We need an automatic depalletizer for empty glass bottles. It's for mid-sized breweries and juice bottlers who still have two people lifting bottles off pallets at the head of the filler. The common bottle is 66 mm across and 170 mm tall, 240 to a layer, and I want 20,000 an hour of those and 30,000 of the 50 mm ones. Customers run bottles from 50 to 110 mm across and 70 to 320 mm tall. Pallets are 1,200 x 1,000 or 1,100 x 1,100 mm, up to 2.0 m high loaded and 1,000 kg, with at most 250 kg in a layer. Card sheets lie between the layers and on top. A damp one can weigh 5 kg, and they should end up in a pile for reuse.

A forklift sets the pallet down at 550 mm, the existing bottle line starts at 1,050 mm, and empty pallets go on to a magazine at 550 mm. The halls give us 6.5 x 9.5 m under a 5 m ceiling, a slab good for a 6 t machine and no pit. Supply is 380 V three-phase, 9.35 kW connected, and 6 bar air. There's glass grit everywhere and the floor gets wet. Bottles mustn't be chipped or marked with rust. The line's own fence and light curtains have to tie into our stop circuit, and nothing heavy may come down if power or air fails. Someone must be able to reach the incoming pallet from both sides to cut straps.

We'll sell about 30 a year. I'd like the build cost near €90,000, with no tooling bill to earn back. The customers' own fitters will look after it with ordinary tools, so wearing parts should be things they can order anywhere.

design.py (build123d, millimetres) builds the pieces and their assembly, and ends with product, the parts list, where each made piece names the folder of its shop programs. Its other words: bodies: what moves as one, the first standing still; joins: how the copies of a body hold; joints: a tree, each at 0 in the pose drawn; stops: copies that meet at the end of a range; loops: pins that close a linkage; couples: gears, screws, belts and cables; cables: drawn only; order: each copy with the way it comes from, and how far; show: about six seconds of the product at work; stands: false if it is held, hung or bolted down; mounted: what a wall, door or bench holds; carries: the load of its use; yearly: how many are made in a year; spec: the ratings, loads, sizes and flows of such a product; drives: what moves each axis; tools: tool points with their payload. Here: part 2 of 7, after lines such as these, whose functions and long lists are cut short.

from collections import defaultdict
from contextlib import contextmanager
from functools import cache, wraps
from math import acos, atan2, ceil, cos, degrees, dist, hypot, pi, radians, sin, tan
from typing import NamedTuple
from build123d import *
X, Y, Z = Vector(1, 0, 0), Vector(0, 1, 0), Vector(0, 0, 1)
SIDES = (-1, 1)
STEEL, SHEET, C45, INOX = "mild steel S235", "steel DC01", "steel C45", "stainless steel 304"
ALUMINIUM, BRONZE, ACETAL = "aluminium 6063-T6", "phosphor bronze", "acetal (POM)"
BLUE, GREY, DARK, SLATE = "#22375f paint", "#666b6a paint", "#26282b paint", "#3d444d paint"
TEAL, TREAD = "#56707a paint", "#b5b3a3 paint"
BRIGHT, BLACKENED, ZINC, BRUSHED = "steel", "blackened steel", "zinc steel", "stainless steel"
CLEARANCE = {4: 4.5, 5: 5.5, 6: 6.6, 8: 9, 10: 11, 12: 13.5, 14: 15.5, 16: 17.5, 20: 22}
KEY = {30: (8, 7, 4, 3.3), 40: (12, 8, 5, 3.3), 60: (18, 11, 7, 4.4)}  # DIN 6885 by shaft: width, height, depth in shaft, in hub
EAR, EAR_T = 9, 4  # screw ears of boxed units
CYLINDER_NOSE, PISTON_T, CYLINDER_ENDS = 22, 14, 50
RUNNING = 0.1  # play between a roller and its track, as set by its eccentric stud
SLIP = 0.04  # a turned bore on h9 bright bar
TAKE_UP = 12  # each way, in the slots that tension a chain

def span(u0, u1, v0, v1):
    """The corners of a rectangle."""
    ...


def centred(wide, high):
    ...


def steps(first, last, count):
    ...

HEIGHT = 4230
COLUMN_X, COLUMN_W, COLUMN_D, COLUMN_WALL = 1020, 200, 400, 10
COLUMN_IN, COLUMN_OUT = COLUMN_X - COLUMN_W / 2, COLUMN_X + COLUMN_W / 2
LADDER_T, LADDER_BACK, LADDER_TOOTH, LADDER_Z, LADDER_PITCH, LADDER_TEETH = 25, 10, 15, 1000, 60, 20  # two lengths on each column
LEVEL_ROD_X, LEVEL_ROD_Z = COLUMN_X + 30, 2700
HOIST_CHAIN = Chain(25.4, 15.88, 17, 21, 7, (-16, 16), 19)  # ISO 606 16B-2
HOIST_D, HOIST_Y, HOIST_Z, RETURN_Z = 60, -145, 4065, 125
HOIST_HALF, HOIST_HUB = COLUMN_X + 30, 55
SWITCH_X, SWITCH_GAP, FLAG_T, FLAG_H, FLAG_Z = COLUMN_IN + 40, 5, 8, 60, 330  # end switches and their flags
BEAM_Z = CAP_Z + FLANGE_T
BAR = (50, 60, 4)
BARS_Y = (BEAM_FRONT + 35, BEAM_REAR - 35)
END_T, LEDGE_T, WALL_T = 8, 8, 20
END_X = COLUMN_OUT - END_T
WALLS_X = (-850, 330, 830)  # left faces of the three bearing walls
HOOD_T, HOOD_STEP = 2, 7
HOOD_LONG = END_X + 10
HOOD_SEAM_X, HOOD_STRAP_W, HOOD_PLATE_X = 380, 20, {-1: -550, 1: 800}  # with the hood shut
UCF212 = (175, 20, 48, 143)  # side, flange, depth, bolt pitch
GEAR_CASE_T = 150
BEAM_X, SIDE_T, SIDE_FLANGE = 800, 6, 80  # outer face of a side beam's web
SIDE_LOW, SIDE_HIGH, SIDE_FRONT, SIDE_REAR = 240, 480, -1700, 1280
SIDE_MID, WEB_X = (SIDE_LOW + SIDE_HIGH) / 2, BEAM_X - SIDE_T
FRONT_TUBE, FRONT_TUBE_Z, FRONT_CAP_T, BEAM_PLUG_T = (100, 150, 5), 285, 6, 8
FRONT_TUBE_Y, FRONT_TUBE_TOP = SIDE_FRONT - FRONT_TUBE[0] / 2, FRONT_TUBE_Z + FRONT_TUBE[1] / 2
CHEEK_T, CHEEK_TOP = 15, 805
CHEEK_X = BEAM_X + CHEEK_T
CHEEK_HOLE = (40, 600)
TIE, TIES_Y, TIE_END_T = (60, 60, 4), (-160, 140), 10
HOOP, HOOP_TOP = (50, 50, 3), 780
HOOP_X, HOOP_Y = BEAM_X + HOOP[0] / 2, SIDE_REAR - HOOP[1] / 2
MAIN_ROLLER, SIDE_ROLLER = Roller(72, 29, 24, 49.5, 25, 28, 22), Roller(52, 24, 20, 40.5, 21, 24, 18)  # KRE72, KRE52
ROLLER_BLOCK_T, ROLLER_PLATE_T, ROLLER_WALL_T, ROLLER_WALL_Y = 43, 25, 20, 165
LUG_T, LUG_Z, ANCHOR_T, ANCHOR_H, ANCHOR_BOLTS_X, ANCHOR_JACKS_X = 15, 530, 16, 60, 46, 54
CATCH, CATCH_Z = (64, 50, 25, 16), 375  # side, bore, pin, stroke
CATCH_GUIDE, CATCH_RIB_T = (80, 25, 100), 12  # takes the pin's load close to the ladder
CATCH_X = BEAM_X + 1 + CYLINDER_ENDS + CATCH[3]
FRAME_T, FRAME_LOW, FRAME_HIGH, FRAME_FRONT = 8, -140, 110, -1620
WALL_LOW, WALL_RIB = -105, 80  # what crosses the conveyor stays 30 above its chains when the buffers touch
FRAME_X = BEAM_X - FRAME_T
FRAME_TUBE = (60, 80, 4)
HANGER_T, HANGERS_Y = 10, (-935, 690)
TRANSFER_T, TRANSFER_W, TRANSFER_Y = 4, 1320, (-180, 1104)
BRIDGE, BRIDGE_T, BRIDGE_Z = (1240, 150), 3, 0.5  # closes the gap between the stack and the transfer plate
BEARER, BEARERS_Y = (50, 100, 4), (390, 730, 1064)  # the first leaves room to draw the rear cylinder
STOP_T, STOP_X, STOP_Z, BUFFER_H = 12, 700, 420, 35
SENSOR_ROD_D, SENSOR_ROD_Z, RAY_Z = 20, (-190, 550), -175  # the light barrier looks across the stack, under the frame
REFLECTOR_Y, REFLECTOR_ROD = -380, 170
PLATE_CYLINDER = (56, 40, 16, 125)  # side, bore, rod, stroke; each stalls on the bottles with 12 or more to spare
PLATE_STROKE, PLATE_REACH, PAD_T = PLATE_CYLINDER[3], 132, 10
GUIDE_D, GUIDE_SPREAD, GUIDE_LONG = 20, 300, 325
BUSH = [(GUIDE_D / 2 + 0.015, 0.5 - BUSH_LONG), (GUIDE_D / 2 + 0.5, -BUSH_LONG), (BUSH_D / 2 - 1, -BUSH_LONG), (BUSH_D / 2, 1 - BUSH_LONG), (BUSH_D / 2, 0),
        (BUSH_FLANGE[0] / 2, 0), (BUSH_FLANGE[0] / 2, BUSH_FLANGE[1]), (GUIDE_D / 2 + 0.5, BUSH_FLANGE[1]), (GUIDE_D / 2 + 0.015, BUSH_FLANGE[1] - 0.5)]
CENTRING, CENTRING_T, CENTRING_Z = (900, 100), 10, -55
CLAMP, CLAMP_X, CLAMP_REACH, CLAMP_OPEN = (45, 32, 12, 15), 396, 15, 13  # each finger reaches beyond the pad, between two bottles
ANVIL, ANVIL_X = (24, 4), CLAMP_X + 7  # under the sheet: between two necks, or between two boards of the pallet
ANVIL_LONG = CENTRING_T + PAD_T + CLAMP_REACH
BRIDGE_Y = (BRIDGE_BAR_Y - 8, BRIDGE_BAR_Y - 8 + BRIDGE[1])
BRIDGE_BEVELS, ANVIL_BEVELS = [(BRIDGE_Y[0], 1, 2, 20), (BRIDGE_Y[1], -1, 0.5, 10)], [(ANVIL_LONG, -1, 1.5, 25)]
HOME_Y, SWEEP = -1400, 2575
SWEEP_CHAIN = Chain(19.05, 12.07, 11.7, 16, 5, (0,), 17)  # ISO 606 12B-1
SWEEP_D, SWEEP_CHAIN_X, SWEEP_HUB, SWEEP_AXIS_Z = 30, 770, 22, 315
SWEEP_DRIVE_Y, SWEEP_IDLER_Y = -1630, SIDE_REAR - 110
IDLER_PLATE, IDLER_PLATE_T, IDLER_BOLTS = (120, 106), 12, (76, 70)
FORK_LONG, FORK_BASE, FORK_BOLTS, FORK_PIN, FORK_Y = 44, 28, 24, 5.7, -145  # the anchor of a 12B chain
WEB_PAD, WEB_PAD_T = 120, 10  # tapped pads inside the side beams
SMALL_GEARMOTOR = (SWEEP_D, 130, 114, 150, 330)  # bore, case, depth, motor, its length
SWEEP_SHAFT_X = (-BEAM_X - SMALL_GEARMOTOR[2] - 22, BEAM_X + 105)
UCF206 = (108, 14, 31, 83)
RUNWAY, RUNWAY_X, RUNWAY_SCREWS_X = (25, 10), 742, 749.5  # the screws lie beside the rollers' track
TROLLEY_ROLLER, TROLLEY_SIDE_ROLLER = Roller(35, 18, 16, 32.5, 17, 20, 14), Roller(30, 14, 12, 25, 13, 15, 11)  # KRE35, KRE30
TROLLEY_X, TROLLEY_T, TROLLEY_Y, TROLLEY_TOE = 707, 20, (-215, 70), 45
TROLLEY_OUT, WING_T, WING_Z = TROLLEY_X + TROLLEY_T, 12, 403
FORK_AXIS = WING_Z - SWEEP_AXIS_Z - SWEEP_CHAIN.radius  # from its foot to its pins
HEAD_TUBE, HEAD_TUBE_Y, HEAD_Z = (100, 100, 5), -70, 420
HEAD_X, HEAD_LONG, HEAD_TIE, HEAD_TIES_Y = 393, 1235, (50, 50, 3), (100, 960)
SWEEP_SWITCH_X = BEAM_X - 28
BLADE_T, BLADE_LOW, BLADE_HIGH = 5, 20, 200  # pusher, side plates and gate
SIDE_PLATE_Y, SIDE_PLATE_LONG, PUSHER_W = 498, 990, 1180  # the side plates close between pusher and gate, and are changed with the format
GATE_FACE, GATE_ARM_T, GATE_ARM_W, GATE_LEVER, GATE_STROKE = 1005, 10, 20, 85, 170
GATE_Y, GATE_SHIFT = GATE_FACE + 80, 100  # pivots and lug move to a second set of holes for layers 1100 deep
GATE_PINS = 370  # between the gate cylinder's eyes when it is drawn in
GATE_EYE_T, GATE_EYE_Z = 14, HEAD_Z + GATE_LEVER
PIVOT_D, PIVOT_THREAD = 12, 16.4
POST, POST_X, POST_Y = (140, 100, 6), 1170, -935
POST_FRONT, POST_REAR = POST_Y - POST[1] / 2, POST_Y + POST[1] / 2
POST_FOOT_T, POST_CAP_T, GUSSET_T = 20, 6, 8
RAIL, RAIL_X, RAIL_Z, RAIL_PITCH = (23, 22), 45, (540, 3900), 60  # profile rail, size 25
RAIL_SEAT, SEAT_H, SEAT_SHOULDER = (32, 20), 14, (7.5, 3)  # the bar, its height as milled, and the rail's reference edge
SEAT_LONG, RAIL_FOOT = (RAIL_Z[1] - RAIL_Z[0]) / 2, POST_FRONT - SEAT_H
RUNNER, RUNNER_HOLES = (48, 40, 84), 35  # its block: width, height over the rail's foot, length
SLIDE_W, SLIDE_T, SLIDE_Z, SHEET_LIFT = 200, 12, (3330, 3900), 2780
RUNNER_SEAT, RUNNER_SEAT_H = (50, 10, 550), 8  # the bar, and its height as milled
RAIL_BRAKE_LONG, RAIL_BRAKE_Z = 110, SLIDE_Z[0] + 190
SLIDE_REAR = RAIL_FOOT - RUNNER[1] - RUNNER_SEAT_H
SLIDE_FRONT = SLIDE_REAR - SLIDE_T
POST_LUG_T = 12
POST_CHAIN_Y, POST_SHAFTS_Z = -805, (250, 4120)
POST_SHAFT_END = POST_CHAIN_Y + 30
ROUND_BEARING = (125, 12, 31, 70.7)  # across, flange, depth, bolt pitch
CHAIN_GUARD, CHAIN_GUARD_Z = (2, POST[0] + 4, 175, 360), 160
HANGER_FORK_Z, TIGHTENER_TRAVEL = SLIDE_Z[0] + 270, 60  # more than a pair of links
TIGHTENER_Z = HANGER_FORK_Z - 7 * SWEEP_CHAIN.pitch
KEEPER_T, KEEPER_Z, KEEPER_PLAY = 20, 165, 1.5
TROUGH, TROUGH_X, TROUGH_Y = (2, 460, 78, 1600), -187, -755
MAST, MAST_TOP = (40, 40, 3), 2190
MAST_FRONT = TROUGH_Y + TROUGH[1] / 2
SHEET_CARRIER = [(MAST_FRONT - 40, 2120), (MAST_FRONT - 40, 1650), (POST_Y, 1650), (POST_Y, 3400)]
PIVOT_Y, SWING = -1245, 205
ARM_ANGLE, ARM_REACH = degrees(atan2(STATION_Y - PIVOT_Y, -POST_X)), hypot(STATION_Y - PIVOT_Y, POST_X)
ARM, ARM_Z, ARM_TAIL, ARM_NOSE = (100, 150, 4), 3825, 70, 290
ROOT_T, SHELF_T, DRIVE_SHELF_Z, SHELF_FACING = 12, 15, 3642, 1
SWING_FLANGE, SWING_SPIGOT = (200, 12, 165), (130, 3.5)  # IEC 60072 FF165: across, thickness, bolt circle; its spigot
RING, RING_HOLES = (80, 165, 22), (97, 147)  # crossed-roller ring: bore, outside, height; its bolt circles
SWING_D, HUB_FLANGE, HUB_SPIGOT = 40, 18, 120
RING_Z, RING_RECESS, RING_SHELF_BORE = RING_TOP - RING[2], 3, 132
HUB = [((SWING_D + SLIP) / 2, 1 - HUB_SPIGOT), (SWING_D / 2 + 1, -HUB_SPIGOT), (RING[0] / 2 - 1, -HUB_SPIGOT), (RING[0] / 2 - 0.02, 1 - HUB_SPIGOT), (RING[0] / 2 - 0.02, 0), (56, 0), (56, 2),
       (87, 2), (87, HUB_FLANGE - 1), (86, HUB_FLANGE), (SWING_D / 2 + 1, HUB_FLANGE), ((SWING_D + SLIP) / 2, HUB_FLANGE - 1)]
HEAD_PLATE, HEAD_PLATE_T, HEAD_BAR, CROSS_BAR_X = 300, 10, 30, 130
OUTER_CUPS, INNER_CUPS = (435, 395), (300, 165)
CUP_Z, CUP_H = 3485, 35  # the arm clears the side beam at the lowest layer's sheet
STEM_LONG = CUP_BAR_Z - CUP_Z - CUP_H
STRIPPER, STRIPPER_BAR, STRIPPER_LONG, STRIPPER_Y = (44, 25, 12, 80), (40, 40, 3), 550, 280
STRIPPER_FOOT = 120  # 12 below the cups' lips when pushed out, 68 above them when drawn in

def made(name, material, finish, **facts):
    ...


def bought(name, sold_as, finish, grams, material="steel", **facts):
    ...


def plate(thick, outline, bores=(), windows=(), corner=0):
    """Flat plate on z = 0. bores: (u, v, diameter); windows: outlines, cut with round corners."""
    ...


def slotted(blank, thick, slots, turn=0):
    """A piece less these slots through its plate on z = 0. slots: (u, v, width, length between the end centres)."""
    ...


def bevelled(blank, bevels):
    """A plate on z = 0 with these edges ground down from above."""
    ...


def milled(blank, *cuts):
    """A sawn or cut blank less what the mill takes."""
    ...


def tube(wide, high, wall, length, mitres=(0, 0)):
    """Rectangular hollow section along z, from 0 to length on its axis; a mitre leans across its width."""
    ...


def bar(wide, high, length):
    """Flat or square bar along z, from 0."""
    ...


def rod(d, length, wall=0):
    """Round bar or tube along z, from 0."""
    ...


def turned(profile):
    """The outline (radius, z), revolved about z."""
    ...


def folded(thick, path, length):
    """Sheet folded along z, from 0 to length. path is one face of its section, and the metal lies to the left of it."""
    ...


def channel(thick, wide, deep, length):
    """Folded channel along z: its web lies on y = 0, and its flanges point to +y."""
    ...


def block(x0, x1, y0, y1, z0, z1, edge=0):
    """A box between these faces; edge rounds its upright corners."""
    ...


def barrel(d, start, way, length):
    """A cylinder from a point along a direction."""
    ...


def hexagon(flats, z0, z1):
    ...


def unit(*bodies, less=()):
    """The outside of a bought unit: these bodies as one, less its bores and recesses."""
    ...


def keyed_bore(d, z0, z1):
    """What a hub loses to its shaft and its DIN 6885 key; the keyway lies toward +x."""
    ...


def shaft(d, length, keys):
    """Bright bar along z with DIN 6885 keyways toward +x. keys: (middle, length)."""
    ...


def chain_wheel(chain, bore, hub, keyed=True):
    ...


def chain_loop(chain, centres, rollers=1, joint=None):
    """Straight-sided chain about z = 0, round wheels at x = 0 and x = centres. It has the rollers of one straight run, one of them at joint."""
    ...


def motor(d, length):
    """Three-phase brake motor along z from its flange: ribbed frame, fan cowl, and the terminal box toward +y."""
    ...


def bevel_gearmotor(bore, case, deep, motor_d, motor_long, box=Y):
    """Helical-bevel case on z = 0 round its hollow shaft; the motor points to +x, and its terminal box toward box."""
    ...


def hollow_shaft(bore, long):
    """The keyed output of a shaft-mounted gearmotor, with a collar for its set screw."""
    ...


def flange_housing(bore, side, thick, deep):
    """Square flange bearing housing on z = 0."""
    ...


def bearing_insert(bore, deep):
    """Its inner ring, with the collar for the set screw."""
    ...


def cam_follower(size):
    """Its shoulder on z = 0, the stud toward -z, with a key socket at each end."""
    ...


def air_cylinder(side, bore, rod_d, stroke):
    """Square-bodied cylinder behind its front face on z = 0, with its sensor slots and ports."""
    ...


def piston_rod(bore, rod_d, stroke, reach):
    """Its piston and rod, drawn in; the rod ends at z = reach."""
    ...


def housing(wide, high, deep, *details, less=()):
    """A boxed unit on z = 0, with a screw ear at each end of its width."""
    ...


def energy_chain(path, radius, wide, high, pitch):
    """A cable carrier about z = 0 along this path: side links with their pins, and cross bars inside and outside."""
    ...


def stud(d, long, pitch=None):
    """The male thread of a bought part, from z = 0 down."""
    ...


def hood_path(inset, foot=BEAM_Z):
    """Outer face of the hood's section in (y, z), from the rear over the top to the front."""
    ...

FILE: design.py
@made("Beam gusset", STEEL, GREY)
def make_beam_gusset():
    return plate(END_T, [(0, 0), (180, 0), (180, 10), (10, 140), (0, 140)])


def bearing_wall(reach):
    """Stands between the bars; the shaft drops into its slot."""
    front, rear, top = BARS_Y[0] + BAR[0] / 2, BARS_Y[1] - BAR[0] / 2, HOIST_Z + 95
    outline = [(front, BEAM_Z), (rear, BEAM_Z), (rear, BEAM_Z + BAR[1]), (reach, top), (front, top)]
    with BuildPart() as part:
        add(plate(WALL_T, outline))
        with BuildSketch():
            with Locations((HOIST_Y, HOIST_Z + 100)):
                SlotCenterToCenter(200, HOIST_D + 10, rotation=90)
        extrude(amount=WALL_T, mode=Mode.SUBTRACT)
    return part.part


@made("Bearing wall", STEEL, GREY)
def make_bearing_wall():
    return bearing_wall(-45)


@made("Drive wall", STEEL, GREY)
def make_drive_wall():
    return bearing_wall(20)


@made("Fixed hood", SHEET, GREY)
def make_fixed_hood():
    return folded(HOOD_T, hood_path(HOOD_STEP + 1, BEAM_Z + 12), END_X)


@made("Sliding hood", SHEET, GREY)
def make_sliding_hood():
    return folded(HOOD_T, hood_path(1), HOOD_LONG)


@made("Inner hood strap", SHEET, GREY)
def make_inner_hood_strap():
    return folded(HOOD_T, hood_path(HOOD_STEP + 1 - HOOD_T, BEAM_Z + 12), HOOD_STRAP_W)


@made("Outer hood strap", SHEET, GREY)
def make_outer_hood_strap():
    return folded(HOOD_T, hood_path(1 - HOOD_T), HOOD_STRAP_W)


@made("Hood plate", SHEET, GREY)
def make_hood_plate():
    return plate(HOOD_T, centred(100, 80), corner=4)


HOIST_KEYS = [(-COLUMN_X + 15, 70), (WALLS_X[0] + WALL_T + GEAR_CASE_T / 2, 110), (COLUMN_X - 15, 70)]


@made("Hoist shaft", C45, BRIGHT)
def make_hoist_shaft():
    return shaft(HOIST_D, 2 * HOIST_HALF, [(x + HOIST_HALF, long) for x, long in HOIST_KEYS])


@made("Hoist sprocket", C45, BLACKENED)
def make_hoist_sprocket():
    return chain_wheel(HOIST_CHAIN, HOIST_D, HOIST_HUB)


@bought("Hoist chain", "roller chain ISO 606 16B-2", "#5a4a3a paint", 45000)
def make_hoist_chain():
    return chain_loop(HOIST_CHAIN, HOIST_Z - RETURN_Z)


@bought("Hoist bearing", "flange bearing UCF212", TEAL, 3200, "cast iron")
def make_hoist_bearing():
    return flange_housing(HOIST_D, *UCF212[:3])


@bought("Hoist bearing ring", "flange bearing UCF212", BRIGHT, 900)
def make_hoist_bearing_ring():
    return bearing_insert(HOIST_D, UCF212[2])


HOIST_GEARMOTOR = "parallel-shaft gear motor with brake 380 V 3 kW, 47:1, hollow shaft 60"


@bought("Hoist gearmotor", HOIST_GEARMOTOR, "#8d9394 paint", 72000, "cast iron")
def make_hoist_gearmotor():
    motor_at = (165, -22)
    with BuildPart() as case:
        with BuildSketch():
            with BuildLine():
                FilletPolyline((-90, -90), (255, -90), (255, 20), (150, 150), (0, 150), (-90, 50), radius=75, close=True)
            make_face()
        extrude(amount=GEAR_CASE_T)
        fillet(case.faces().sort_by(Axis.Z)[-1].edges(), 12)
    return unit(
        case.part,
        Plane((*motor_at, GEAR_CASE_T), x_dir=-X, z_dir=Z) * motor(170, 400),
        less=[barrel(HOIST_D + 24.2, (0, 0, 0), Z, GEAR_CASE_T)],
    )


@bought("Hoist output", HOIST_GEARMOTOR, BRIGHT, 4000)
def make_hoist_output():
    return hollow_shaft(HOIST_D, GEAR_CASE_T)


@bought("Hoist encoder", "hollow-shaft encoder 24 V, 2048 lines, bore 60", "black plastic", 900, "aluminium")
def make_hoist_encoder():
    return unit(barrel(116, (0, 0, 0), Z, 44), block(0, 84, -12, 12, 0, 4), less=[barrel(HOIST_D + 22.2, (0, 0, 0), Z, 44)])


@bought("Hoist encoder ring", "hollow-shaft encoder 24 V, 2048 lines, bore 60", BRIGHT, 350)
def make_hoist_encoder_ring():
    return bearing_insert(HOIST_D, 44)


@bought("Beacon", "warning beacon 24 V 3 W on a wall arm", "#e9dcd6 plastic", 350, "PC")
def make_beacon():
    return housing(30, 40, 46, barrel(16, (0, 20, 34), Y, 60), Plane((0, 80, 34), z_dir=Y) * turned([(0, 0), (20, 0), (32, 10), (32, 80), (24, 90), (0, 90)]))


# ---------------------------------------------------------------- carriage


@made("Cheek", STEEL, GREY)
def make_cheek():
    outline = [(-200, FRAME_LOW), (200, FRAME_LOW), (300, SIDE_LOW), (300, SIDE_HIGH), (180, CHEEK_TOP), (-200, CHEEK_TOP), (-330, SIDE_HIGH), (-330, SIDE_LOW)]
    cheek = plate(CHEEK_T, outline, [(*CHEEK_HOLE, 50)], [span(-35, 35, CATCH_Z - 35, CATCH_Z + 48)], corner=10)
    return slotted(cheek, CHEEK_T, [(y, z, 15, 8) for y in (102, 142) for z in (560, 690)])


@made("Roller block", STEEL, GREY)
def make_roller_block():
    return bar(60, 60, ROLLER_BLOCK_T)


@made("Roller plate", STEEL, GREY)
def make_roller_plate():
    return bar(60, ROLLER_PLATE_T, 190)


@made("Catch rib", STEEL, GREY)
def make_catch_rib():
    return plate(CATCH_RIB_T, span(CHEEK_X, CATCH_X + CATCH_GUIDE[1] + 2, -CATCH_GUIDE[2] / 2, CATCH_GUIDE[2] / 2))


@made("Catch guide", "structural steel S355", GREY)
def make_catch_guide():
    return bar(*CATCH_GUIDE)


@made("Lift flag", STEEL, GREY)
def make_lift_flag():
    return plate(FLAG_T, span(20 + SWITCH_GAP - SWITCH_X, -CHEEK_X, FLAG_Z - FLAG_H / 2, FLAG_Z + FLAG_H / 2))


@made("Roller wall", STEEL, GREY)
def make_roller_wall():
    return plate(ROLLER_WALL_T, span(0, 95, 0, 745))


@made("Chain lug", STEEL, GREY)
def make_chain_lug():
    """Jack screws set the anchor in its slots, to level the carriage."""
    chain = COLUMN_X - CHEEK_X
    lug = plate(LUG_T, [(0, -140), (chain + 82, -40), (chain + 82, 70), (chain - 90, 70), (30, 130), (0, 130)])
    return slotted(lug, LUG_T, [(chain + s * ANCHOR_BOLTS_X, 0, CLEARANCE[12], 2 * TAKE_UP) for s in SIDES], 90)


@bought("Lift roller", "eccentric cam follower KRE72 PP", BRIGHT, 1040, threads=MAIN_ROLLER.threads)
def make_lift_roller():
    return cam_follower(MAIN_ROLLER)


@bought("Lift side roller", "eccentric cam follower KRE52 PP", BRIGHT, 470, threads=SIDE_ROLLER.threads)
def make_lift_side_roller():
    return cam_follower(SIDE_ROLLER)


CATCH_CYLINDER = "locking cylinder 50 x 16 with hardened pin 25, spring-applied, released by air at 6 bar, two reed switches"


@bought("Catch cylinder", CATCH_CYLINDER, "aluminium", 700, "aluminium")
def make_catch_cylinder():
    return air_cylinder(*CATCH)


@bought("Catch pin", CATCH_CYLINDER, BRIGHT, 250)
def make_catch_pin():
    return piston_rod(*CATCH[1:], COLUMN_IN - LADDER_BACK - 1 - CATCH[3] - CATCH_X)


@bought("Brake valve", "3/2 valve 24 V with quick exhaust, vented without current", "#55595c plastic", 220, "aluminium")
def make_brake_valve():
    return housing(60, 30, 28, barrel(22, (-14, 0, 28), Z, 12))


@made("Tie tube", STEEL, GREY)
def make_tie_tube():
    return tube(*TIE, 2 * (BEAM_X - TIE_END_T))


@made("Tie end", STEEL, GREY)
def make_tie_end():
    return plate(TIE_END_T, span(TIES_Y[0] - 40, TIES_Y[1] + 40, CHEEK_TOP - 80, CHEEK_TOP), corner=5)


def side_beam(s):
    """The idler's plate slides in slots of the web to tension the sweep chain. s: the side of the machine."""
    with BuildPart() as part:
        add(channel(SIDE_T, SIDE_HIGH - SIDE_LOW, SIDE_FLANGE, SIDE_REAR - SIDE_FRONT))
        with BuildSketch(Plane.XZ):
            with Locations([(s * (SIDE_MID - SWEEP_AXIS_Z) + v, SWEEP_IDLER_Y - SIDE_FRONT + u) for u, v in centred(*IDLER_BOLTS)]):
                SlotCenterToCenter(2 * TAKE_UP, CLEARANCE[10], rotation=90)
        extrude(amount=-SIDE_T, mode=Mode.SUBTRACT)
    return part.part


def web_pad():
    return plate(WEB_PAD_T, centred(WEB_PAD, WEB_PAD), [(0, 0, SWEEP_D + 12)], corner=5)


@made("Motor pad", STEEL, GREY)
def make_motor_pad():
    return web_pad()


@made("Bearing pad", STEEL, GREY)
def make_bearing_pad():
    return web_pad()


@made("Side beam left", STEEL, GREY)
def make_side_beam_left():
    return side_beam(-1)


@made("Side beam right", STEEL, GREY)
def make_side_beam_right():
    return side_beam(1)


@made("Runway", "wear steel 450 HB", BRIGHT)
def make_runway():
    return bar(*RUNWAY, SIDE_REAR - SIDE_FRONT - 20)


@made("Beam plug", STEEL, GREY)
def make_beam_plug():
    """Takes the front tube's bolts. It is welded from inside the beam, so that the joint face stays flat."""
    inner, low = BEAM_X - SIDE_FLANGE, SIDE_LOW + SIDE_T
    return plate(BEAM_PLUG_T, [(inner, low), (WEB_X - 10, low), (WEB_X, low + 10), (WEB_X, FRONT_TUBE_TOP), (inner, FRONT_TUBE_TOP)])


@made("Front tube", STEEL, GREY)
def make_front_tube():
    return tube(*FRONT_TUBE, 2 * BEAM_X)


@made("Front tube cap", STEEL, GREY)
def make_front_tube_cap():
    return plate(FRONT_CAP_T, centred(FRONT_TUBE[0] - 4, FRONT_TUBE[1] - 4), corner=8)


@made("Front stop", STEEL, GREY)
def make_front_stop():
    return plate(STOP_T, span(-50, 50, FRONT_TUBE_TOP, SIDE_HIGH))


@made("Rear stop", STEEL, GREY)
def make_rear_stop():
    return plate(STOP_T, centred(140, 60), corner=5)


@bought("Buffer", "rubber buffer 30 x 35 with M8 stud", "black rubber", 40, "rubber", threads=stud(8, 10))
def make_buffer():
    return turned([(0, -10), (4, -10), (4, 0), (15, 0), (15, BUFFER_H - 4), (11, BUFFER_H), (0, BUFFER_H)])


@made("Hoop post", STEEL, GREY)
def make_hoop_post():
    return tube(*HOOP, HOOP_TOP - HOOP[0] / 2 - SIDE_LOW, (0, 45))


@made("Hoop top", STEEL, GREY)
def make_hoop_top():
    return tube(*HOOP, 2 * HOOP_X, (-45, 45))


@made("Hanger", STEEL, GREY)
def make_hanger():
    half = [(35, -125), (35, 170), (70, SIDE_LOW), (70, SIDE_HIGH - 10)]
    return plate(HANGER_T, [*half, *((-y, z) for y, z in half[::-1])], corner=5)


@made("Frame side", STEEL, SLATE)
def make_frame_side():
    rear = TRANSFER_Y[1]
    return plate(FRAME_T, [(FRAME_FRONT, FRAME_LOW), (rear, FRAME_LOW), (rear, 0), (-230, 0), (-340, FRAME_HIGH), (FRAME_FRONT, FRAME_HIGH)], corner=8)


@made("Frame tube", STEEL, GREY)
def make_frame_tube():
    return tube(*FRAME_TUBE, 2 * FRAME_X)


@made("Front wall", STEEL, DARK)
def make_front_wall():
    return plate(FRAME_T, span(-FRAME_X + 20, FRAME_X - 20, WALL_LOW, FRAME_HIGH - 20), corner=8)


@made("Rear wall", STEEL, DARK)
def make_rear_wall():
    return plate(FRAME_T, span(-FRAME_X, FRAME_X, WALL_LOW, -TRANSFER_T))


@made("Wall rib", STEEL, DARK)
def make_wall_rib():
    """Two make the rear wall a channel, which keeps its bushes in line."""
    return bar(WALL_RIB, FRAME_T, 2 * FRAME_X)


@made("Bearer", STEEL, DARK)
def make_bearer():
    return tube(*BEARER, 2 * FRAME_X)


@made("Transfer plate", INOX, BRUSHED)
def make_transfer_plate():
    return plate(TRANSFER_T, span(-TRANSFER_W / 2, TRANSFER_W / 2, *TRANSFER_Y), corner=5)


def bridge_blank():
    return plate(BRIDGE_T, span(-BRIDGE[0] / 2, BRIDGE[0] / 2, *BRIDGE_Y), corner=10)


@made("Bridge", INOX, BRUSHED)
def make_bridge():
    """Rides on the rear centring bar and slides over the transfer plate, down to which it ramps."""
    return bevelled(bridge_blank(), BRIDGE_BEVELS)


@made("Reflector rod", INOX, BRUSHED)
def make_reflector_rod():
    return rod(SENSOR_ROD_D, REFLECTOR_ROD)


@made("Sensor rod", INOX, BRUSHED)
def make_sensor_rod():
    return rod(SENSOR_ROD_D, SENSOR_ROD_Z[1] - SENSOR_ROD_Z[0])


@bought("Rod clamp", "flanged clamp for 20 mm rod", "aluminium", 120, "aluminium")
def make_rod_clamp():
    return housing(36, 50, 40, less=[barrel(SENSOR_ROD_D + 0.1, (0, -25, 22), Y, 50)])


def rod_sensor():
    return unit(barrel(SENSOR_ROD_D + 20, (0, 0, -15), Z, 30), block(10, 55, -9, 9, -25, 25), less=[barrel(SENSOR_ROD_D + 0.1, (0, 0, -15), Z, 30)])


@bought("Light barrier", "reflex light barrier for clear glass, 24 V, with clamp for 20 mm rod", "black plastic", 110, "PBT-GF30")
def make_light_barrier():
    return rod_sensor()


@bought("Level scanner", "diffuse light scanner 24 V, range 300, with clamp for 20 mm rod", "#2a62b8 plastic", 110, "PBT-GF30")
def make_level_scanner():
    """Sees the carrier bracket if the carriage overruns its top."""
    return rod_sensor()


@bought("Reflector", "reflector 60 x 80 with clamp for 20 mm rod", "white plastic", 80, "acrylic")
def make_reflector():
    return unit(barrel(SENSOR_ROD_D + 20, (0, 0, -15), Z, 30), block(15, 25, -40, 40, -30, 30), less=[barrel(SENSOR_ROD_D + 0.1, (0, 0, -15), Z, 30)])


@bought("Air unit", "filter regulator G1/2 with gauge, pressure switch and safety dump valve 24 V", "#e8eaec plastic", 1100, "aluminium")
def make_air_unit():
    bowl = Plane((0, 0, 45), z_dir=-Y) * turned([(0, 30), (30, 30), (30, 140), (20, 150), (0, 150)])
    return housing(70, 60, 80, bowl, barrel(44, (0, 30, 45), Y, 50), barrel(46, (0, 5, 80), Z, 20))


@made("Carrier bracket", STEEL, GREY)
def make_carrier_bracket():
    return folded(5, [(0, 80), (0, 0), (LEVEL_ROD_X + 15 - BEAM_X, 0)], 150)


CARRIER_W, CARRIER_H, CARRIER_PITCH = 70, 38, 56
CARRIER_END, CARRIER_END_T = 60, 6
CARRIER_OFF = CARRIER_END_T + 0.5 + CARRIER_H / 2  # from the face that an end bracket lies on to the chain's middle
LIFT_CARRIER_X, LIFT_CARRIER_Y, LIFT_CARRIER_Z = 968, (COLUMN_D / 2 + CARRIER_OFF, COLUMN_D / 2 + CARRIER_OFF + 240), (400, 1200)


@bought("Carrier end", "end bracket for energy chain 25 x 57", "black plastic", 110, "PA6-GF30")
def make_carrier_end():
    """Its cheeks snap onto the pins of the last link."""
    inside, half = CARRIER_W / 2 + RUNNING, CARRIER_END / 2
    return unit(block(-inside - 3, inside + 3, -half, half, 0, CARRIER_END_T + CARRIER_H), less=[block(-inside, inside, -half, half, CARRIER_END_T, 50)])


@bought("Lift carrier", "energy chain 25 x 57, radius 120, with one end bracket", "black plastic", 2300, "PA6-GF30")
def make_lift_carrier():
    """Its near end lies in the bracket on the column."""
    (near, far), (low, top) = LIFT_CARRIER_Y, LIFT_CARRIER_Z
    links = energy_chain([(far, low + 40), (far, top), (near, top), (near, low + 80)], 119, CARRIER_W, CARRIER_H, CARRIER_PITCH)
    return unit(links, block(far + CARRIER_H / 2 - 5, far + CARRIER_H / 2 + 3, low - 40, low + 50, -CARRIER_W / 2, CARRIER_W / 2))


SWEEP_CARRIER_X, SWEEP_CARRIER_Z, SWEEP_CARRIER_R = 755, SIDE_HIGH + CARRIER_H / 2 + 3, 92
SWEEP_CARRIER_TOP = SWEEP_CARRIER_Z + 2 * SWEEP_CARRIER_R  # the moving end stays a whole bend above the lower run
SWEEP_CARRIER_Y, SWEEP_LOOP_Y = -200, -30  # its fixed end at mid-stroke, and its loop, which rolls half as far as the trolley
SWEEP_CARRIER = [(SWEEP_CARRIER_Y, SWEEP_CARRIER_Z), (SWEEP_LOOP_Y, SWEEP_CARRIER_Z), (SWEEP_LOOP_Y, SWEEP_CARRIER_TOP), (HOME_Y + HEAD_TUBE_Y - CARRIER_END / 2, SWEEP_CARRIER_TOP)]


@bought("Sweep carrier", "energy chain 25 x 57, radius 92, self-supporting, with one end bracket", "black plastic", 2600, "PA6-GF30")
def make_sweep_carrier():
    """Its upper end lies in the bracket on the trolley's mast."""
    links = energy_chain(SWEEP_CARRIER, SWEEP_CARRIER_R - 1, CARRIER_W, CARRIER_H, CARRIER_PITCH)
    return unit(links, block(SWEEP_CARRIER_Y - 70, SWEEP_CARRIER_Y + 10, SIDE_HIGH, SIDE_HIGH + 8, -CARRIER_W / 2, CARRIER_W / 2))


# ---------------------------------------------------------------- guided slides

PLATE_AIR = "compact air cylinder 40 x 125, 6 bar, with long rod and two reed switches"


@bought("Plate cylinder", PLATE_AIR, "aluminium", 1020, "aluminium")
def make_plate_cylinder():
    return air_cylinder(*PLATE_CYLINDER)


@bought("Plate piston", PLATE_AIR, "chrome", 520)
def make_plate_piston():
    return piston_rod(*PLATE_CYLINDER[1:], FRAME_T + PLATE_REACH)


@made("Guide bush", BRONZE, "bronze")
def make_guide_bush():
    return turned(BUSH)


@made("Guide rod", "hardened shaft steel", BRIGHT)
def make_guide_rod():
    return rod(GUIDE_D, GUIDE_LONG)


@made("Centring bar", STEEL, DARK)
def make_centring_bar():
    return plate(CENTRING_T, centred(*CENTRING), corner=8)


@made("Clamp bar", STEEL, DARK)
def make_clamp_bar():
    """The front centring bar, which carries the sheet clamps."""
    return plate(CENTRING_T, centred(*CENTRING), corner=8)


@made("Bridge bar", STEEL, DARK)
def make_bridge_bar():
    """The rear centring bar, which carries the bridge."""
    return plate(CENTRING_T, span(-CENTRING[0] / 2, CENTRING[0] / 2, -CENTRING[1] / 2, BRIDGE_Z - CENTRING_Z), corner=8)


@made("Centring pad", ACETAL, "black plastic")
def make_centring_pad():
    return plate(PAD_T, centred(*CENTRING), corner=8)


SHEET_CLAMP = "air cylinder 32 x 15 with guided, pointed clamp finger, 6 bar"


@bought("Sheet clamp", SHEET_CLAMP, "aluminium", 330, "aluminium")
def make_sheet_clamp():
    return unit(air_cylinder(*CLAMP), block(-42, 42, -CLAMP[0] / 2, -CLAMP[0] / 2 + EAR_T, -45, -15))


@bought("Clamp finger", SHEET_CLAMP, ZINC, 190)
def make_clamp_finger():
    pad = -CLAMP[0] / 2 - CENTRING_T - PAD_T
    half = [(14, 10), (14, pad), (4, pad - CLAMP_REACH)]
    return unit(piston_rod(*CLAMP[1:], 15), Pos(0, 0, 10) * plate(5, [*((-u, v) for u, v in half), *half[::-1]], corner=2))


def anvil_blank():
    return plate(ANVIL[1], span(-ANVIL[0] / 2, ANVIL[0] / 2, 0, ANVIL_LONG))


@made("Clamp anvil", STEEL, DARK)
def make_clamp_anvil():
    return bevelled(anvil_blank(), ANVIL_BEVELS)


# ---------------------------------------------------------------- sweep drive and trolley

SWEEP_KEYS = [(-BEAM_X - SMALL_GEARMOTOR[2] / 2, 70), (8 - SWEEP_CHAIN_X, 25), (SWEEP_CHAIN_X - 8, 25)]


@made("Sweep shaft", C45, BRIGHT)
def make_sweep_shaft():
    start, end = SWEEP_SHAFT_X
    return shaft(SWEEP_D, end - start, [(x - start, long) for x, long in SWEEP_KEYS])


@made("Small sprocket", C45, BLACKENED)
def make_small_sprocket():
    return chain_wheel(SWEEP_CHAIN, SWEEP_D, SWEEP_HUB)


@bought("Sweep chain", "roller chain ISO 606 12B-1", BLACKENED, 6800)
def make_sweep_chain():
    return chain_loop(SWEEP_CHAIN, SWEEP_IDLER_Y - SWEEP_DRIVE_Y, joint=HOME_Y + FORK_Y + SWEEP_CHAIN.pitch / 2 - SWEEP_DRIVE_Y)


@bought("Sweep idler", "idler sprocket 12B-1, 17 teeth, with sealed ball bearing", BLACKENED, 600)
def make_sweep_idler():
    return chain_wheel(SWEEP_CHAIN, 26.2, 13, keyed=False)


@bought("Sweep idler ring", "idler sprocket 12B-1, 17 teeth, with sealed ball bearing", BRIGHT, 110)
def make_sweep_idler_ring():
    return turned(span(6.05, 13, SWEEP_CHAIN_X - WEB_X + IDLER_PLATE_T, 17))


@made("Idler plate", STEEL, ZINC)
def make_idler_plate():
    return plate(IDLER_PLATE_T, centred(*IDLER_PLATE), corner=5)


@bought("Chain fork", "anchor fork for 12B-1 chain, with two hardened chain pins and clips", ZINC, 290)
def make_chain_fork():
    """Straddles the chain, which runs along x; its two pins pass through the chain's bushes."""
    inside, half, top = SWEEP_CHAIN.inside / 2 + SWEEP_CHAIN.plate_thick + RUNNING, FORK_LONG / 2, FORK_AXIS + 8
    fork = unit(block(-half, half, -14, 14, 0, top), less=[block(-half, half, -inside, inside, FORK_BASE, top)])
    pins = [barrel(FORK_PIN, (s * SWEEP_CHAIN.pitch / 2, -14, FORK_AXIS), Y, 28) for s in SIDES]
    heads = [barrel(9, (u, v, FORK_AXIS), Y * (1 if v > 0 else -1), 1.5) for u, v in centred(SWEEP_CHAIN.pitch, 28)]
    return unit(fork, *pins, *heads)


SWEEP_GEARMOTOR = "helical-bevel gear motor with brake 380 V 0.75 kW, 26:1, hollow shaft 30"


@bought("Sweep gearmotor", SWEEP_GEARMOTOR, TEAL, 24000, "cast iron")
def make_sweep_gearmotor():
    return bevel_gearmotor(*SMALL_GEARMOTOR, box=-Y)


@bought("Sweep output", SWEEP_GEARMOTOR, BRIGHT, 1400)
def make_sweep_output():
    return hollow_shaft(SWEEP_D, SMALL_GEARMOTOR[2])


@bought("Sweep bearing", "flange bearing UCF206", TEAL, 850, "cast iron")
def make_sweep_bearing():
    return flange_housing(SWEEP_D, *UCF206[:3])


@bought("Sweep bearing ring", "flange bearing UCF206", BRIGHT, 250)
def make_sweep_bearing_ring():
    return bearing_insert(SWEEP_D, UCF206[2])


SWEEP_ENCODER, ENCODER_OFF = "absolute hollow-shaft encoder 24 V, bore 30, with torque arm", 55


@bought("Sweep encoder", SWEEP_ENCODER, "black plastic", 700, "aluminium")
def make_sweep_encoder():
    arm = [block(0, 74, -14, 14, 0, 4), block(70, 74, -14, 14, -ENCODER_OFF, 0), block(70, 100, -14, 14, -ENCODER_OFF, EAR_T - ENCODER_OFF)]
    return unit(barrel(120, (0, 0, 0), Z, 32), *arm, less=[barrel(SWEEP_D + 22.2, (0, 0, 0), Z, 32)])


@bought("Sweep encoder ring", SWEEP_ENCODER, BRIGHT, 180)
def make_sweep_encoder_ring():
    return bearing_insert(SWEEP_D, 32)


@made("Trolley side", STEEL, SLATE)
def make_trolley_side():
    """The toe carries the roller that the head's weight presses down; the hole lets the fork's pins in."""
    (front, rear), low, high = TROLLEY_Y, SIDE_LOW + 10, SIDE_HIGH - 2 * SIDE_T + 2
    nose, toe = SIDE_FRONT + BUFFER_H - HOME_Y, rear + TROLLEY_TOE
    outline = [(front, low), (toe, low), (toe, low + 60), (rear, low + 60 + TROLLEY_TOE), (rear, high), (nose, high), (nose, STOP_Z - 25), (front, STOP_Z - 50)]
    return plate(TROLLEY_T, outline, [(FORK_Y, WING_Z - FORK_AXIS, 32)])


@made("Trolley wing", STEEL, SLATE)
def make_trolley_wing():
    return plate(WING_T, span(0, WEB_X - 2 - TROLLEY_OUT, *TROLLEY_Y))


@bought("Trolley roller", "eccentric cam follower KRE35 PP", BRIGHT, 175, threads=TROLLEY_ROLLER.threads)
def make_trolley_roller():
    return cam_follower(TROLLEY_ROLLER)


@bought("Trolley side roller", "eccentric cam follower KRE30 PP", BRIGHT, 92, threads=TROLLEY_SIDE_ROLLER.threads)
def make_trolley_side_roller():
    return cam_follower(TROLLEY_SIDE_ROLLER)


@made("Head tube", STEEL, GREY)
def make_head_tube():
    return tube(*HEAD_TUBE, 2 * TROLLEY_X)


@made("Head side", STEEL, SLATE)
def make_head_side():
    return plate(FRAME_T, span(HEAD_TUBE_Y + HEAD_TUBE[0] / 2, HEAD_LONG, HEAD_Z - 45, HEAD_Z + 45))


@made("Head tie", STEEL, SLATE)
def make_head_tie():
    return tube(*HEAD_TIE, 2 * (HEAD_X - FRAME_T))


@made("Gate lug", STEEL, SLATE)
def make_gate_lug():
    return plate(GATE_ARM_T, span(-22, 22, -125, 20), corner=8)


@made("Carrier mast", STEEL, SLATE)
def make_carrier_mast():
    """Reaches over the energy chain, and carries its moving end."""
    thick = 6
    top = SWEEP_CARRIER_TOP + CARRIER_OFF + thick
    return folded(thick, [(WEB_X, top), (TROLLEY_X - 20, top), (TROLLEY_X - 20, HEAD_Z + HEAD_TUBE[1] / 2)], CARRIER_END)


@made("Trolley flag", STEEL, SLATE)
def make_trolley_flag():
    """Reaches over the side beam's flange to the end switches."""
    foot, tip = HEAD_Z + HEAD_TUBE[1] / 2, SWEEP_SWITCH_X - 20 - SWITCH_GAP
    return plate(FLAG_T, [(40 - TROLLEY_X, foot), (40 - TROLLEY_X, SIDE_HIGH + 30), (-tip, SIDE_HIGH + 30), (-tip, SIDE_HIGH + 6), (-TROLLEY_X, SIDE_HIGH + 6), (-TROLLEY_X, foot)])


@made("Pusher", INOX, BRUSHED)
def make_pusher():
    top = HEAD_Z - HEAD_TUBE[1] / 2
    return folded(BLADE_T, [(-PAD_T, BLADE_LOW), (-PAD_T, top), (HEAD_TUBE_Y - 40, top)], PUSHER_W)


def blade_pad(long):
    return plate(PAD_T, span(-long / 2, long / 2, BLADE_LOW, BLADE_HIGH), corner=8)


@made("Blade pad", ACETAL, "white plastic")
def make_blade_pad():
    return blade_pad(SIDE_PLATE_LONG)


@made("End pad", ACETAL, "white plastic")
def make_end_pad():
    return blade_pad(PUSHER_W)


@made("Side plate", INOX, BRUSHED)
def make_side_plate():
    half, top = SIDE_PLATE_LONG / 2, HEAD_Z + 35
    outline = [(-half, BLADE_LOW), (half, BLADE_LOW), (half, BLADE_HIGH), (GUIDE_SPREAD + 40, top), (-GUIDE_SPREAD - 40, top), (-half, BLADE_HIGH)]
    return plate(BLADE_T, outline, windows=[span(*sorted((s * 40, s * 280)), BLADE_HIGH + 30, HEAD_Z - 45) for s in SIDES], corner=8)


@made("Gate plate", INOX, BRUSHED)
def make_gate_plate():
    return plate(BLADE_T, span(-PUSHER_W / 2, PUSHER_W / 2, BLADE_LOW, BLADE_HIGH), corner=8)


def gate_arm(top):
    """Drawn about its pivot, with this outline above it. It hangs plumb from the height of the head's sides, and so stays clear of the table."""
    face, low = GATE_FACE + PAD_T + BLADE_T - GATE_Y, BLADE_LOW + 15 - HEAD_Z
    return plate(GATE_ARM_T, [(face, low), (face + GATE_ARM_W, low), (face + GATE_ARM_W, -45), (28, -25), *top, (face, 0)], corner=6)

@made("Gate arm", INOX, BRUSHED)
def make_gate_arm():
    return gate_arm([(28, 28), (-28, 28)])


@made("Gate lever", INOX, BRUSHED)
def make_gate_lever():
    return gate_arm([(GATE_LEVER + 24, GATE_LEVER), (GATE_LEVER, GATE_LEVER + 24), (-28, 14)])


GATE_AIR = "air cylinder 40 x 170 with rear eye and rod end, 6 bar, two reed switches"


@bought("Gate cylinder", GATE_AIR, BRUSHED, 1100)
def make_gate_cylinder():
    """Along z, from its rear eye at the origin; the pins lie along x."""
    nose = 40 + GATE_STROKE + CYLINDER_ENDS
    room = [barrel(40, (0, 0, nose - CYLINDER_NOSE), -Z, GATE_STROKE + PISTON_T), barrel(16.1, (0, 0, nose), -Z, CYLINDER_NOSE)]
    eye = block(-GATE_EYE_T / 2, GATE_EYE_T / 2, -14, 14, -14, 40)
    ports = [barrel(14, (0, -21, z), -Y, 14) for z in (52, nose - 12)]
    return unit(eye, barrel(46, (0, 0, 40), Z, nose - 40), *ports, less=[*room, barrel(PIVOT_D + 0.1, (-10, 0, 0), X, 20)])


@bought("Gate piston", GATE_AIR, "chrome", 650)
def make_gate_piston():
    """Along z, from the cylinder's nose."""
    reach = GATE_PINS - 40 - GATE_STROKE - CYLINDER_ENDS
    eye = [barrel(30, (-GATE_EYE_T / 2, 0, reach), X, GATE_EYE_T), block(-GATE_EYE_T / 2, GATE_EYE_T / 2, -9, 9, reach - 42, reach)]
    return unit(piston_rod(40, 16, GATE_STROKE, reach - 40), *eye, less=[barrel(PIVOT_D + 0.1, (-10, 0, reach), X, 20)])


def shoulder_screw(long):
    """ISO 7379, from the shoulder's end on z = 0."""
    outline = [(0, -PIVOT_THREAD), (5, -PIVOT_THREAD), (5, 0), (PIVOT_D / 2 - 0.02, 0), (PIVOT_D / 2 - 0.02, long), (9, long), (9, long + 9), (0, long + 9)]
    return unit(turned(outline), less=[hexagon(6, long + 4, long + 9)])


@bought("Gate pivot", "shoulder screw ISO 7379 12 x 12, M10", BLACKENED, 35, threads=stud(10, PIVOT_THREAD))
def make_gate_pivot():
    return shoulder_screw(12)


@bought("Eye pin", "shoulder screw ISO 7379 12 x 16, M10", BLACKENED, 40, threads=stud(10, PIVOT_THREAD))
def make_eye_pin():
    return shoulder_screw(16)


@bought("Valve island", "valve island 24 V, four 5/2 valves with check valves", "#55595c plastic", 1600, "aluminium")
def make_valve_island():
    valves = [solid for x in steps(-105, 105, 4) for solid in (barrel(18, (x, 0, 50), Z, 45), barrel(20, (x - 22, 0, 98), X, 44))]
    return housing(290, 70, 50, *valves)


@bought("Junction box", "junction box IP65 160 x 80 x 75 with fieldbus node and terminals, 24 V", "#e6e6e2 plastic", 600, "PC")
def make_junction_box():
    return housing(160, 76, 60, block(-82, 82, -40, 40, 60, 75, 5))


# ---------------------------------------------------------------- sheet handler


@made("Post foot", STEEL, GREY)
def make_post_foot():
    anchors = [(x, y, 18) for x, y in ((-170, POST_Y - 180), (170, POST_Y - 180), (170, POST_Y + 420), (-60, POST_Y + 420))]
    return plate(POST_FOOT_T, span(-205, 205, POST_Y - 220, POST_Y + 460), anchors, corner=15)


@made("Post", STEEL, GREY)
def make_post():
    return tube(*POST, HEIGHT - POST_FOOT_T - POST_CAP_T)


@made("Post cap", STEEL, GREY)
def make_post_cap():
    return plate(POST_CAP_T, centred(*POST[:2]), corner=12)


@made("Post gusset", STEEL, GREY)
def make_post_gusset():
    return plate(GUSSET_T, [(0, 0), (110, 0), (110, 12), (12, 130), (0, 130)])


@made("Post lug", STEEL, GREY)
def make_post_lug():
    return plate(POST_LUG_T, span(-30, 30, -95, 0))


@made("Chain keeper", STEEL, ZINC)
def make_chain_keeper():
    """Holds the chain in the teeth of the driving sprocket."""
    round_chain = 2 * (SWEEP_CHAIN.radius + KEEPER_PLAY) + SWEEP_CHAIN.plate_high
    return plate(KEEPER_T, span(-66, 66, KEEPER_Z, POST_SHAFTS_Z[0] - 28), [(0, POST_SHAFTS_Z[0], round(round_chain, 1))])


def rail_seat_blank():
    return bar(*RAIL_SEAT, SEAT_LONG)


@made("Rail seat", STEEL, GREY)
def make_rail_seat():
    """Welded to the post at -y. All four are then milled in one setting, with the shoulder that the rail is pushed against."""
    (x, y), (wide, high) = (size / 2 for size in RAIL_SEAT), SEAT_SHOULDER
    return milled(rail_seat_blank(), block(-x, x, SEAT_H + high - y, y, 0, SEAT_LONG), block(wide - x, x, SEAT_H - y, y, 0, SEAT_LONG))


def runner_seat_blank():
    return bar(*RUNNER_SEAT)


@made("Runner seat", STEEL, GREY)
def make_runner_seat():
    """Welded to the slide at -y. Both are then milled in one setting."""
    wide, high, long = RUNNER_SEAT
    return milled(runner_seat_blank(), block(-wide / 2, wide / 2, RUNNER_SEAT_H - high / 2, high / 2, 0, long))


@made("Carrier post", STEEL, GREY)
def make_carrier_post():
    return tube(*MAST, MAST_TOP - POST_FOOT_T)


@made("Carrier trough", INOX, BRUSHED)
def make_carrier_trough():
    return channel(*TROUGH)


@bought("Sheet carrier", "energy chain 25 x 57, radius 185, with one end bracket", "black plastic", 3100, "PA6-GF30")
def make_sheet_carrier():
    """Its upper end lies in the bracket on the slide's angle."""
    y, z = SHEET_CARRIER[0]
    bracket = [block(y + 15, MAST_FRONT, z - 30, z, -30, 30), block(MAST_FRONT - 8, MAST_FRONT, z - 30, z + 60, -30, 30)]
    return unit(energy_chain(SHEET_CARRIER, 184, CARRIER_W, CARRIER_H, CARRIER_PITCH), *bracket)


PROFILE_RAIL = "linear guide HGH25CA: rail 3360 long with two blocks"


@bought("Profile rail", PROFILE_RAIL, BRIGHT, 10790)
def make_profile_rail():
    """Along z; its foot lies on y = 0."""
    (wide, high), long = RAIL, RAIL_Z[1] - RAIL_Z[0]
    grooves = [block(s * wide / 2 - 3, s * wide / 2 + 3, -15, -9, 0, long) for s in SIDES]
    return unit(block(-wide / 2, wide / 2, -high, 0, 0, long), less=grooves)


@bought("Runner block", PROFILE_RAIL, BRIGHT, 510)
def make_runner_block():
    wide, high, long = RUNNER
    way = block(-RAIL[0] / 2 - 0.05, RAIL[0] / 2 + 0.05, -RAIL[1] - 0.05, 0, -long / 2, long / 2)
    races = [block(*sorted((s * (RAIL[0] / 2 - 2.9), s * wide / 2)), -14.9, -9.1, -long / 2, long / 2) for s in SIDES]
    return unit(unit(block(-wide / 2, wide / 2, -high, -5.5, -long / 2, long / 2), less=[way]), *races)


@bought("Rail brake", "spring-applied rail brake for size 25, holds 1850 N, opened by air at 6 bar", BLACKENED, 1150)
def make_rail_brake():
    """Drawn open."""
    (wide, high, _long), half = RUNNER, RAIL_BRAKE_LONG / 2
    way = block(-RAIL[0] / 2 - 0.3, RAIL[0] / 2 + 0.3, -RAIL[1] - 0.3, 0, -half, half)
    return unit(block(-wide / 2, wide / 2, -high, -5.5, -half, half), barrel(10, (0, -31, half), Z, 10), less=[way])


@made("Slide plate", STEEL, GREY)
def make_slide_plate():
    return plate(SLIDE_T, span(-SLIDE_W / 2, SLIDE_W / 2, *SLIDE_Z), [(0, RAIL_BRAKE_Z + 95, 20)], corner=5)


def shelf(bore_d):
    half = SLIDE_W / 2 - GUSSET_T
    return plate(SHELF_T, span(-half, half, -105, SLIDE_FRONT - PIVOT_Y), [(0, 0, bore_d)])


@made("Ring shelf", STEEL, GREY)
def make_ring_shelf():
    """The recess pilots the ring. It is cut after welding, in line with the drive shelf's bore."""
    return milled(shelf(RING_SHELF_BORE), barrel(RING[1] + SLIP, (0, 0, SHELF_T - RING_RECESS), Z, RING_RECESS))


@made("Drive shelf", STEEL, GREY)
def make_drive_shelf():
    """Faced and bored after welding, for a flange FF165."""
    return milled(shelf(SWING_SPIGOT[0] + SLIP), block(-SLIDE_W, SLIDE_W, -SLIDE_W, SLIDE_FRONT - PIVOT_Y, 0, SHELF_FACING))


@made("Slide web", STEEL, GREY)
def make_slide_web():
    nose, low, top = PIVOT_Y - 105, DRIVE_SHELF_Z + 3, RING_Z + RING_RECESS
    outline = [(SLIDE_FRONT, SLIDE_Z[0] + 20), (SLIDE_FRONT, top), (nose, top), (nose, low), (SLIDE_FRONT - 70, low), (SLIDE_FRONT - 40, SLIDE_Z[0] + 20)]
    return plate(GUSSET_T, outline, windows=[span(nose + 30, SLIDE_FRONT - 80, low + 25, top - 28)])


@made("Slide arm", STEEL, GREY)
def make_slide_arm():
    """Reaches round the post to the chain. It hangs on the upper fork, and a jack screw pushes the lower one up its slot."""
    arm = plate(SLIDE_T, span(SLIDE_REAR, POST_CHAIN_Y + 40, SLIDE_Z[0] + 10, SLIDE_Z[0] + 320))
    return slotted(arm, SLIDE_T, [(POST_CHAIN_Y, TIGHTENER_Z - TAKE_UP + TIGHTENER_TRAVEL / 2, CLEARANCE[8], FORK_BOLTS + TIGHTENER_TRAVEL)], 90)


@made("Slide flag", STEEL, GREY)
def make_slide_flag():
    return plate(FLAG_T, span(SLIDE_REAR, POST_Y - 20 - SWITCH_GAP, SLIDE_Z[1] - 30 - FLAG_H, SLIDE_Z[1] - 30))


@made("Chain guard", SHEET, GREY)
def make_chain_guard():
    """One of two halves, welded down the middle."""
    thick, wide, deep, high = CHAIN_GUARD
    return Pos(0, 0, -high / 2) * folded(thick, [(0, 0), (wide / 2, 0), (wide / 2, deep)], high)


@made("Carrier angle", SHEET, "#d9cfb4 paint")
def make_carrier_angle():
    return folded(3, [(0, -55), (0, 0), (-81, 0)], 330)


@bought("Post bearing", "round four-bolt flange bearing, bore 30, bolt circle 100", "#e3dbc2 paint", 1050, "cast iron")
def make_post_bearing():
    across, thick, deep, _ = ROUND_BEARING
    return turned([(SWEEP_D / 2 + 11.1, 0), (across / 2, 0), (across / 2, thick), (40, thick), (38, deep), (SWEEP_D / 2 + 11.1, deep)])


@bought("Post bearing ring", "round four-bolt flange bearing, bore 30, bolt circle 100", BRIGHT, 250)
def make_post_bearing_ring():
    return bearing_insert(SWEEP_D, ROUND_BEARING[2])


POST_SHAFT_STARTS = (POST_FRONT - SMALL_GEARMOTOR[2] - 26, POST_FRONT - 50)
POST_KEYS = [(POST_CHAIN_Y + 8, 25), (POST_FRONT - SMALL_GEARMOTOR[2] / 2, 70)]


def post_shaft(start, keys):
    return shaft(SWEEP_D, POST_SHAFT_END - start, [(y - start, long) for y, long in keys])


@made("Post drive shaft", C45, BRIGHT)
def make_post_drive_shaft():
    return post_shaft(POST_SHAFT_STARTS[0], POST_KEYS)


@made("Post top shaft", C45, BRIGHT)
def make_post_top_shaft():
    return post_shaft(POST_SHAFT_STARTS[1], POST_KEYS[:1])


@bought("Post chain", "roller chain ISO 606 12B-1, for the sheet lift", BLACKENED, 9500)
def make_post_chain():
    return chain_loop(SWEEP_CHAIN, POST_SHAFTS_Z[1] - POST_SHAFTS_Z[0], -1, HANGER_FORK_Z + SWEEP_CHAIN.pitch / 2 - POST_SHAFTS_Z[0])


POST_GEARMOTOR = "helical-bevel gear motor with brake and encoder 380 V 0.75 kW, 19:1, hollow shaft 30"


@bought("Post gearmotor", POST_GEARMOTOR, TEAL, 24000, "cast iron")
def make_post_gearmotor():
    return bevel_gearmotor(*SMALL_GEARMOTOR, box=-Y)


@bought("Post output", POST_GEARMOTOR, BRIGHT, 1400)
def make_post_output():
    return hollow_shaft(SWEEP_D, SMALL_GEARMOTOR[2])


SWING_GEARMOTOR = "in-line helical gear motor with brake and absolute encoder 380 V 0.37 kW, 140:1, flange FF165, shaft 40"


@bought("Swing gearmotor", SWING_GEARMOTOR, "#5f686c paint", 29000, "cast iron")
def make_swing_gearmotor():
    """Its flange lies on z = 0, and the motor points to +z. Four flutes in the case lead to the flange's screws."""
    (across, thick, _circle), (spigot, proud) = SWING_FLANGE, SWING_SPIGOT
    flange = [(0, -proud), (spigot / 2, -proud), (spigot / 2, 0), (across / 2, 0), (across / 2, thick), (90, thick)]
    case = turned([*flange, (90, 30), (104, 60), (104, 190), (98, 215), (80, 240), (0, 240)])
    ribs = [Rot(0, 0, angle) * block(60, 110, -5, 5, 70, 190) for angle in range(30, 360, 60)]
    flutes = [Rot(0, 0, angle) * block(72, 115, -11, 11, thick, 240) for angle in range(45, 360, 90)]
    return unit(case, *ribs, Pos(0, 0, 240) * motor(150, 320), less=[barrel(SWING_D + 0.2, (0, 0, -proud), Z, 60 + proud), *flutes])


@bought("Swing output", SWING_GEARMOTOR, BRIGHT, 1600)
def make_swing_output():
    wide, high, deep, _ = KEY[SWING_D]
    return unit(barrel(SWING_D, (0, 0, -100), Z, 159), block(0, SWING_D / 2 + high - deep, -wide / 2, wide / 2, -95, -35))


SWING_RING = "crossed-roller ring 80 x 165 x 22, sealed, ten M5 in the inner ring, ten counterbores in the outer"


@bought("Swing ring", SWING_RING, BRIGHT, 1500)
def make_swing_ring():
    half = RING[2] / 2
    return turned([(62.5, 0), (RING[1] / 2, 0), (RING[1] / 2, RING[2]), (62.5, RING[2]), (62.5, half + 4), (66.5, half), (62.5, half - 4)])


@bought("Swing ring inner", SWING_RING, BRIGHT, 1100)
def make_swing_ring_inner():
    half = RING[2] / 2
    return turned([(RING[0] / 2, 0), (62, 0), (62, half - 4.4), (66.4, half), (62, half + 4.4), (62, RING[2]), (RING[0] / 2, RING[2])])


@made("Swing hub", C45, BLACKENED)
def make_swing_hub():
    with BuildPart() as part:
        add(turned(HUB))
        add(keyed_bore(SWING_D, -HUB_SPIGOT, HUB_FLANGE)[1], mode=Mode.SUBTRACT)
    return part.part


@made("Arm root", STEEL, GREY)
def make_arm_root():
    return plate(ROOT_T, span(-ARM_TAIL, 140, -85, 85), corner=25)


@made("Arm", STEEL, GREY)
def make_arm():
    return tube(*ARM, round(ARM_TAIL + ARM_REACH + ARM_NOSE, -1))


@made("Arm haunch", STEEL, GREY)
def make_arm_haunch():
    """Ends outside the carriage's side beam."""
    return plate(GUSSET_T, [(190, 0), (190, -165), (230, -165), (360, -60), (360, 0)])


@made("Head plate", STEEL, GREY)
def make_head_plate():
    return plate(HEAD_PLATE_T, centred(HEAD_PLATE, HEAD_PLATE), corner=10)


@made("Cross bar", ALUMINIUM, "aluminium")
def make_cross_bar():
    return bar(HEAD_BAR, HEAD_BAR, 2 * OUTER_CUPS[1] + HEAD_BAR)


@made("Outer cup bar", ALUMINIUM, "aluminium")
def make_outer_cup_bar():
    return bar(HEAD_BAR, HEAD_BAR, 2 * OUTER_CUPS[0] + 170)


@made("Inner cup bar", ALUMINIUM, "aluminium")
def make_inner_cup_bar():
    return bar(HEAD_BAR, HEAD_BAR, 2 * INNER_CUPS[0] + 100)


@bought("Cup stem", "sprung stem for a suction cup, 50 stroke, M12 stud, side port", "chrome", 210, threads=stud(12, 20))
def make_cup_stem():
    stem = turned([(0, -20), (6, -20), (6, 0), (11, 0), (11, 55), (6, 55), (6, STEM_LONG - 22), (9, STEM_LONG - 22), (9, STEM_LONG), (0, STEM_LONG)])
    return unit(stem, hexagon(24, 0, 12), barrel(10, (0, 0, 32), X, 20))


@bought("Suction cup", "bellows suction cup 55, NBR, M8 fitting", "#1c3fc4 rubber", 40, "rubber NBR", threads=stud(8, 8))
def make_suction_cup():
    bellows = [(10, 0), (12, 6), (22, 12), (16, 17), (25, 24), (27.5, CUP_H), (25, CUP_H), (20, 27), (0, 25)]
    return turned([(0, -8), (4, -8), (4, 0), *bellows])


STRIPPER_AIR = "guided air cylinder 25 x 80, 6 bar, with two reed switches"


@bought("Stripper cylinder", STRIPPER_AIR, "aluminium", 1100, "aluminium")
def make_stripper_cylinder():
    back = -STRIPPER[3] - CYLINDER_ENDS
    wings = [block(*sorted((s * 17, s * 50)), -18, 18, back, 0) for s in SIDES]
    return unit(air_cylinder(*STRIPPER), *wings, less=[barrel(12.1, (s * 36, 0, 0), -Z, STRIPPER[3] + 28) for s in SIDES])


@bought("Stripper piston", STRIPPER_AIR, "chrome", 640)
def make_stripper_piston():
    return unit(piston_rod(*STRIPPER[1:], 4), block(-75, 75, -17, 17, 2, 12), *[barrel(12, (s * 36, 0, 4), -Z, STRIPPER[3] + 30) for s in SIDES])


@made("Stripper bar", STEEL, DARK)
def make_stripper_bar():
    return tube(*STRIPPER_BAR, STRIPPER_LONG)


@made("Stripper foot", STEEL, SLATE)
def make_stripper_foot():
    return plate(6, [(-25, 0), (-80, -STRIPPER_FOOT), (80, -STRIPPER_FOOT), (25, 0)], corner=4)


@made("Stripper plate", ALUMINIUM, "aluminium")
def make_stripper_plate():
    return bar(50, HEAD_PLATE_T, 2 * CROSS_BAR_X + HEAD_BAR)
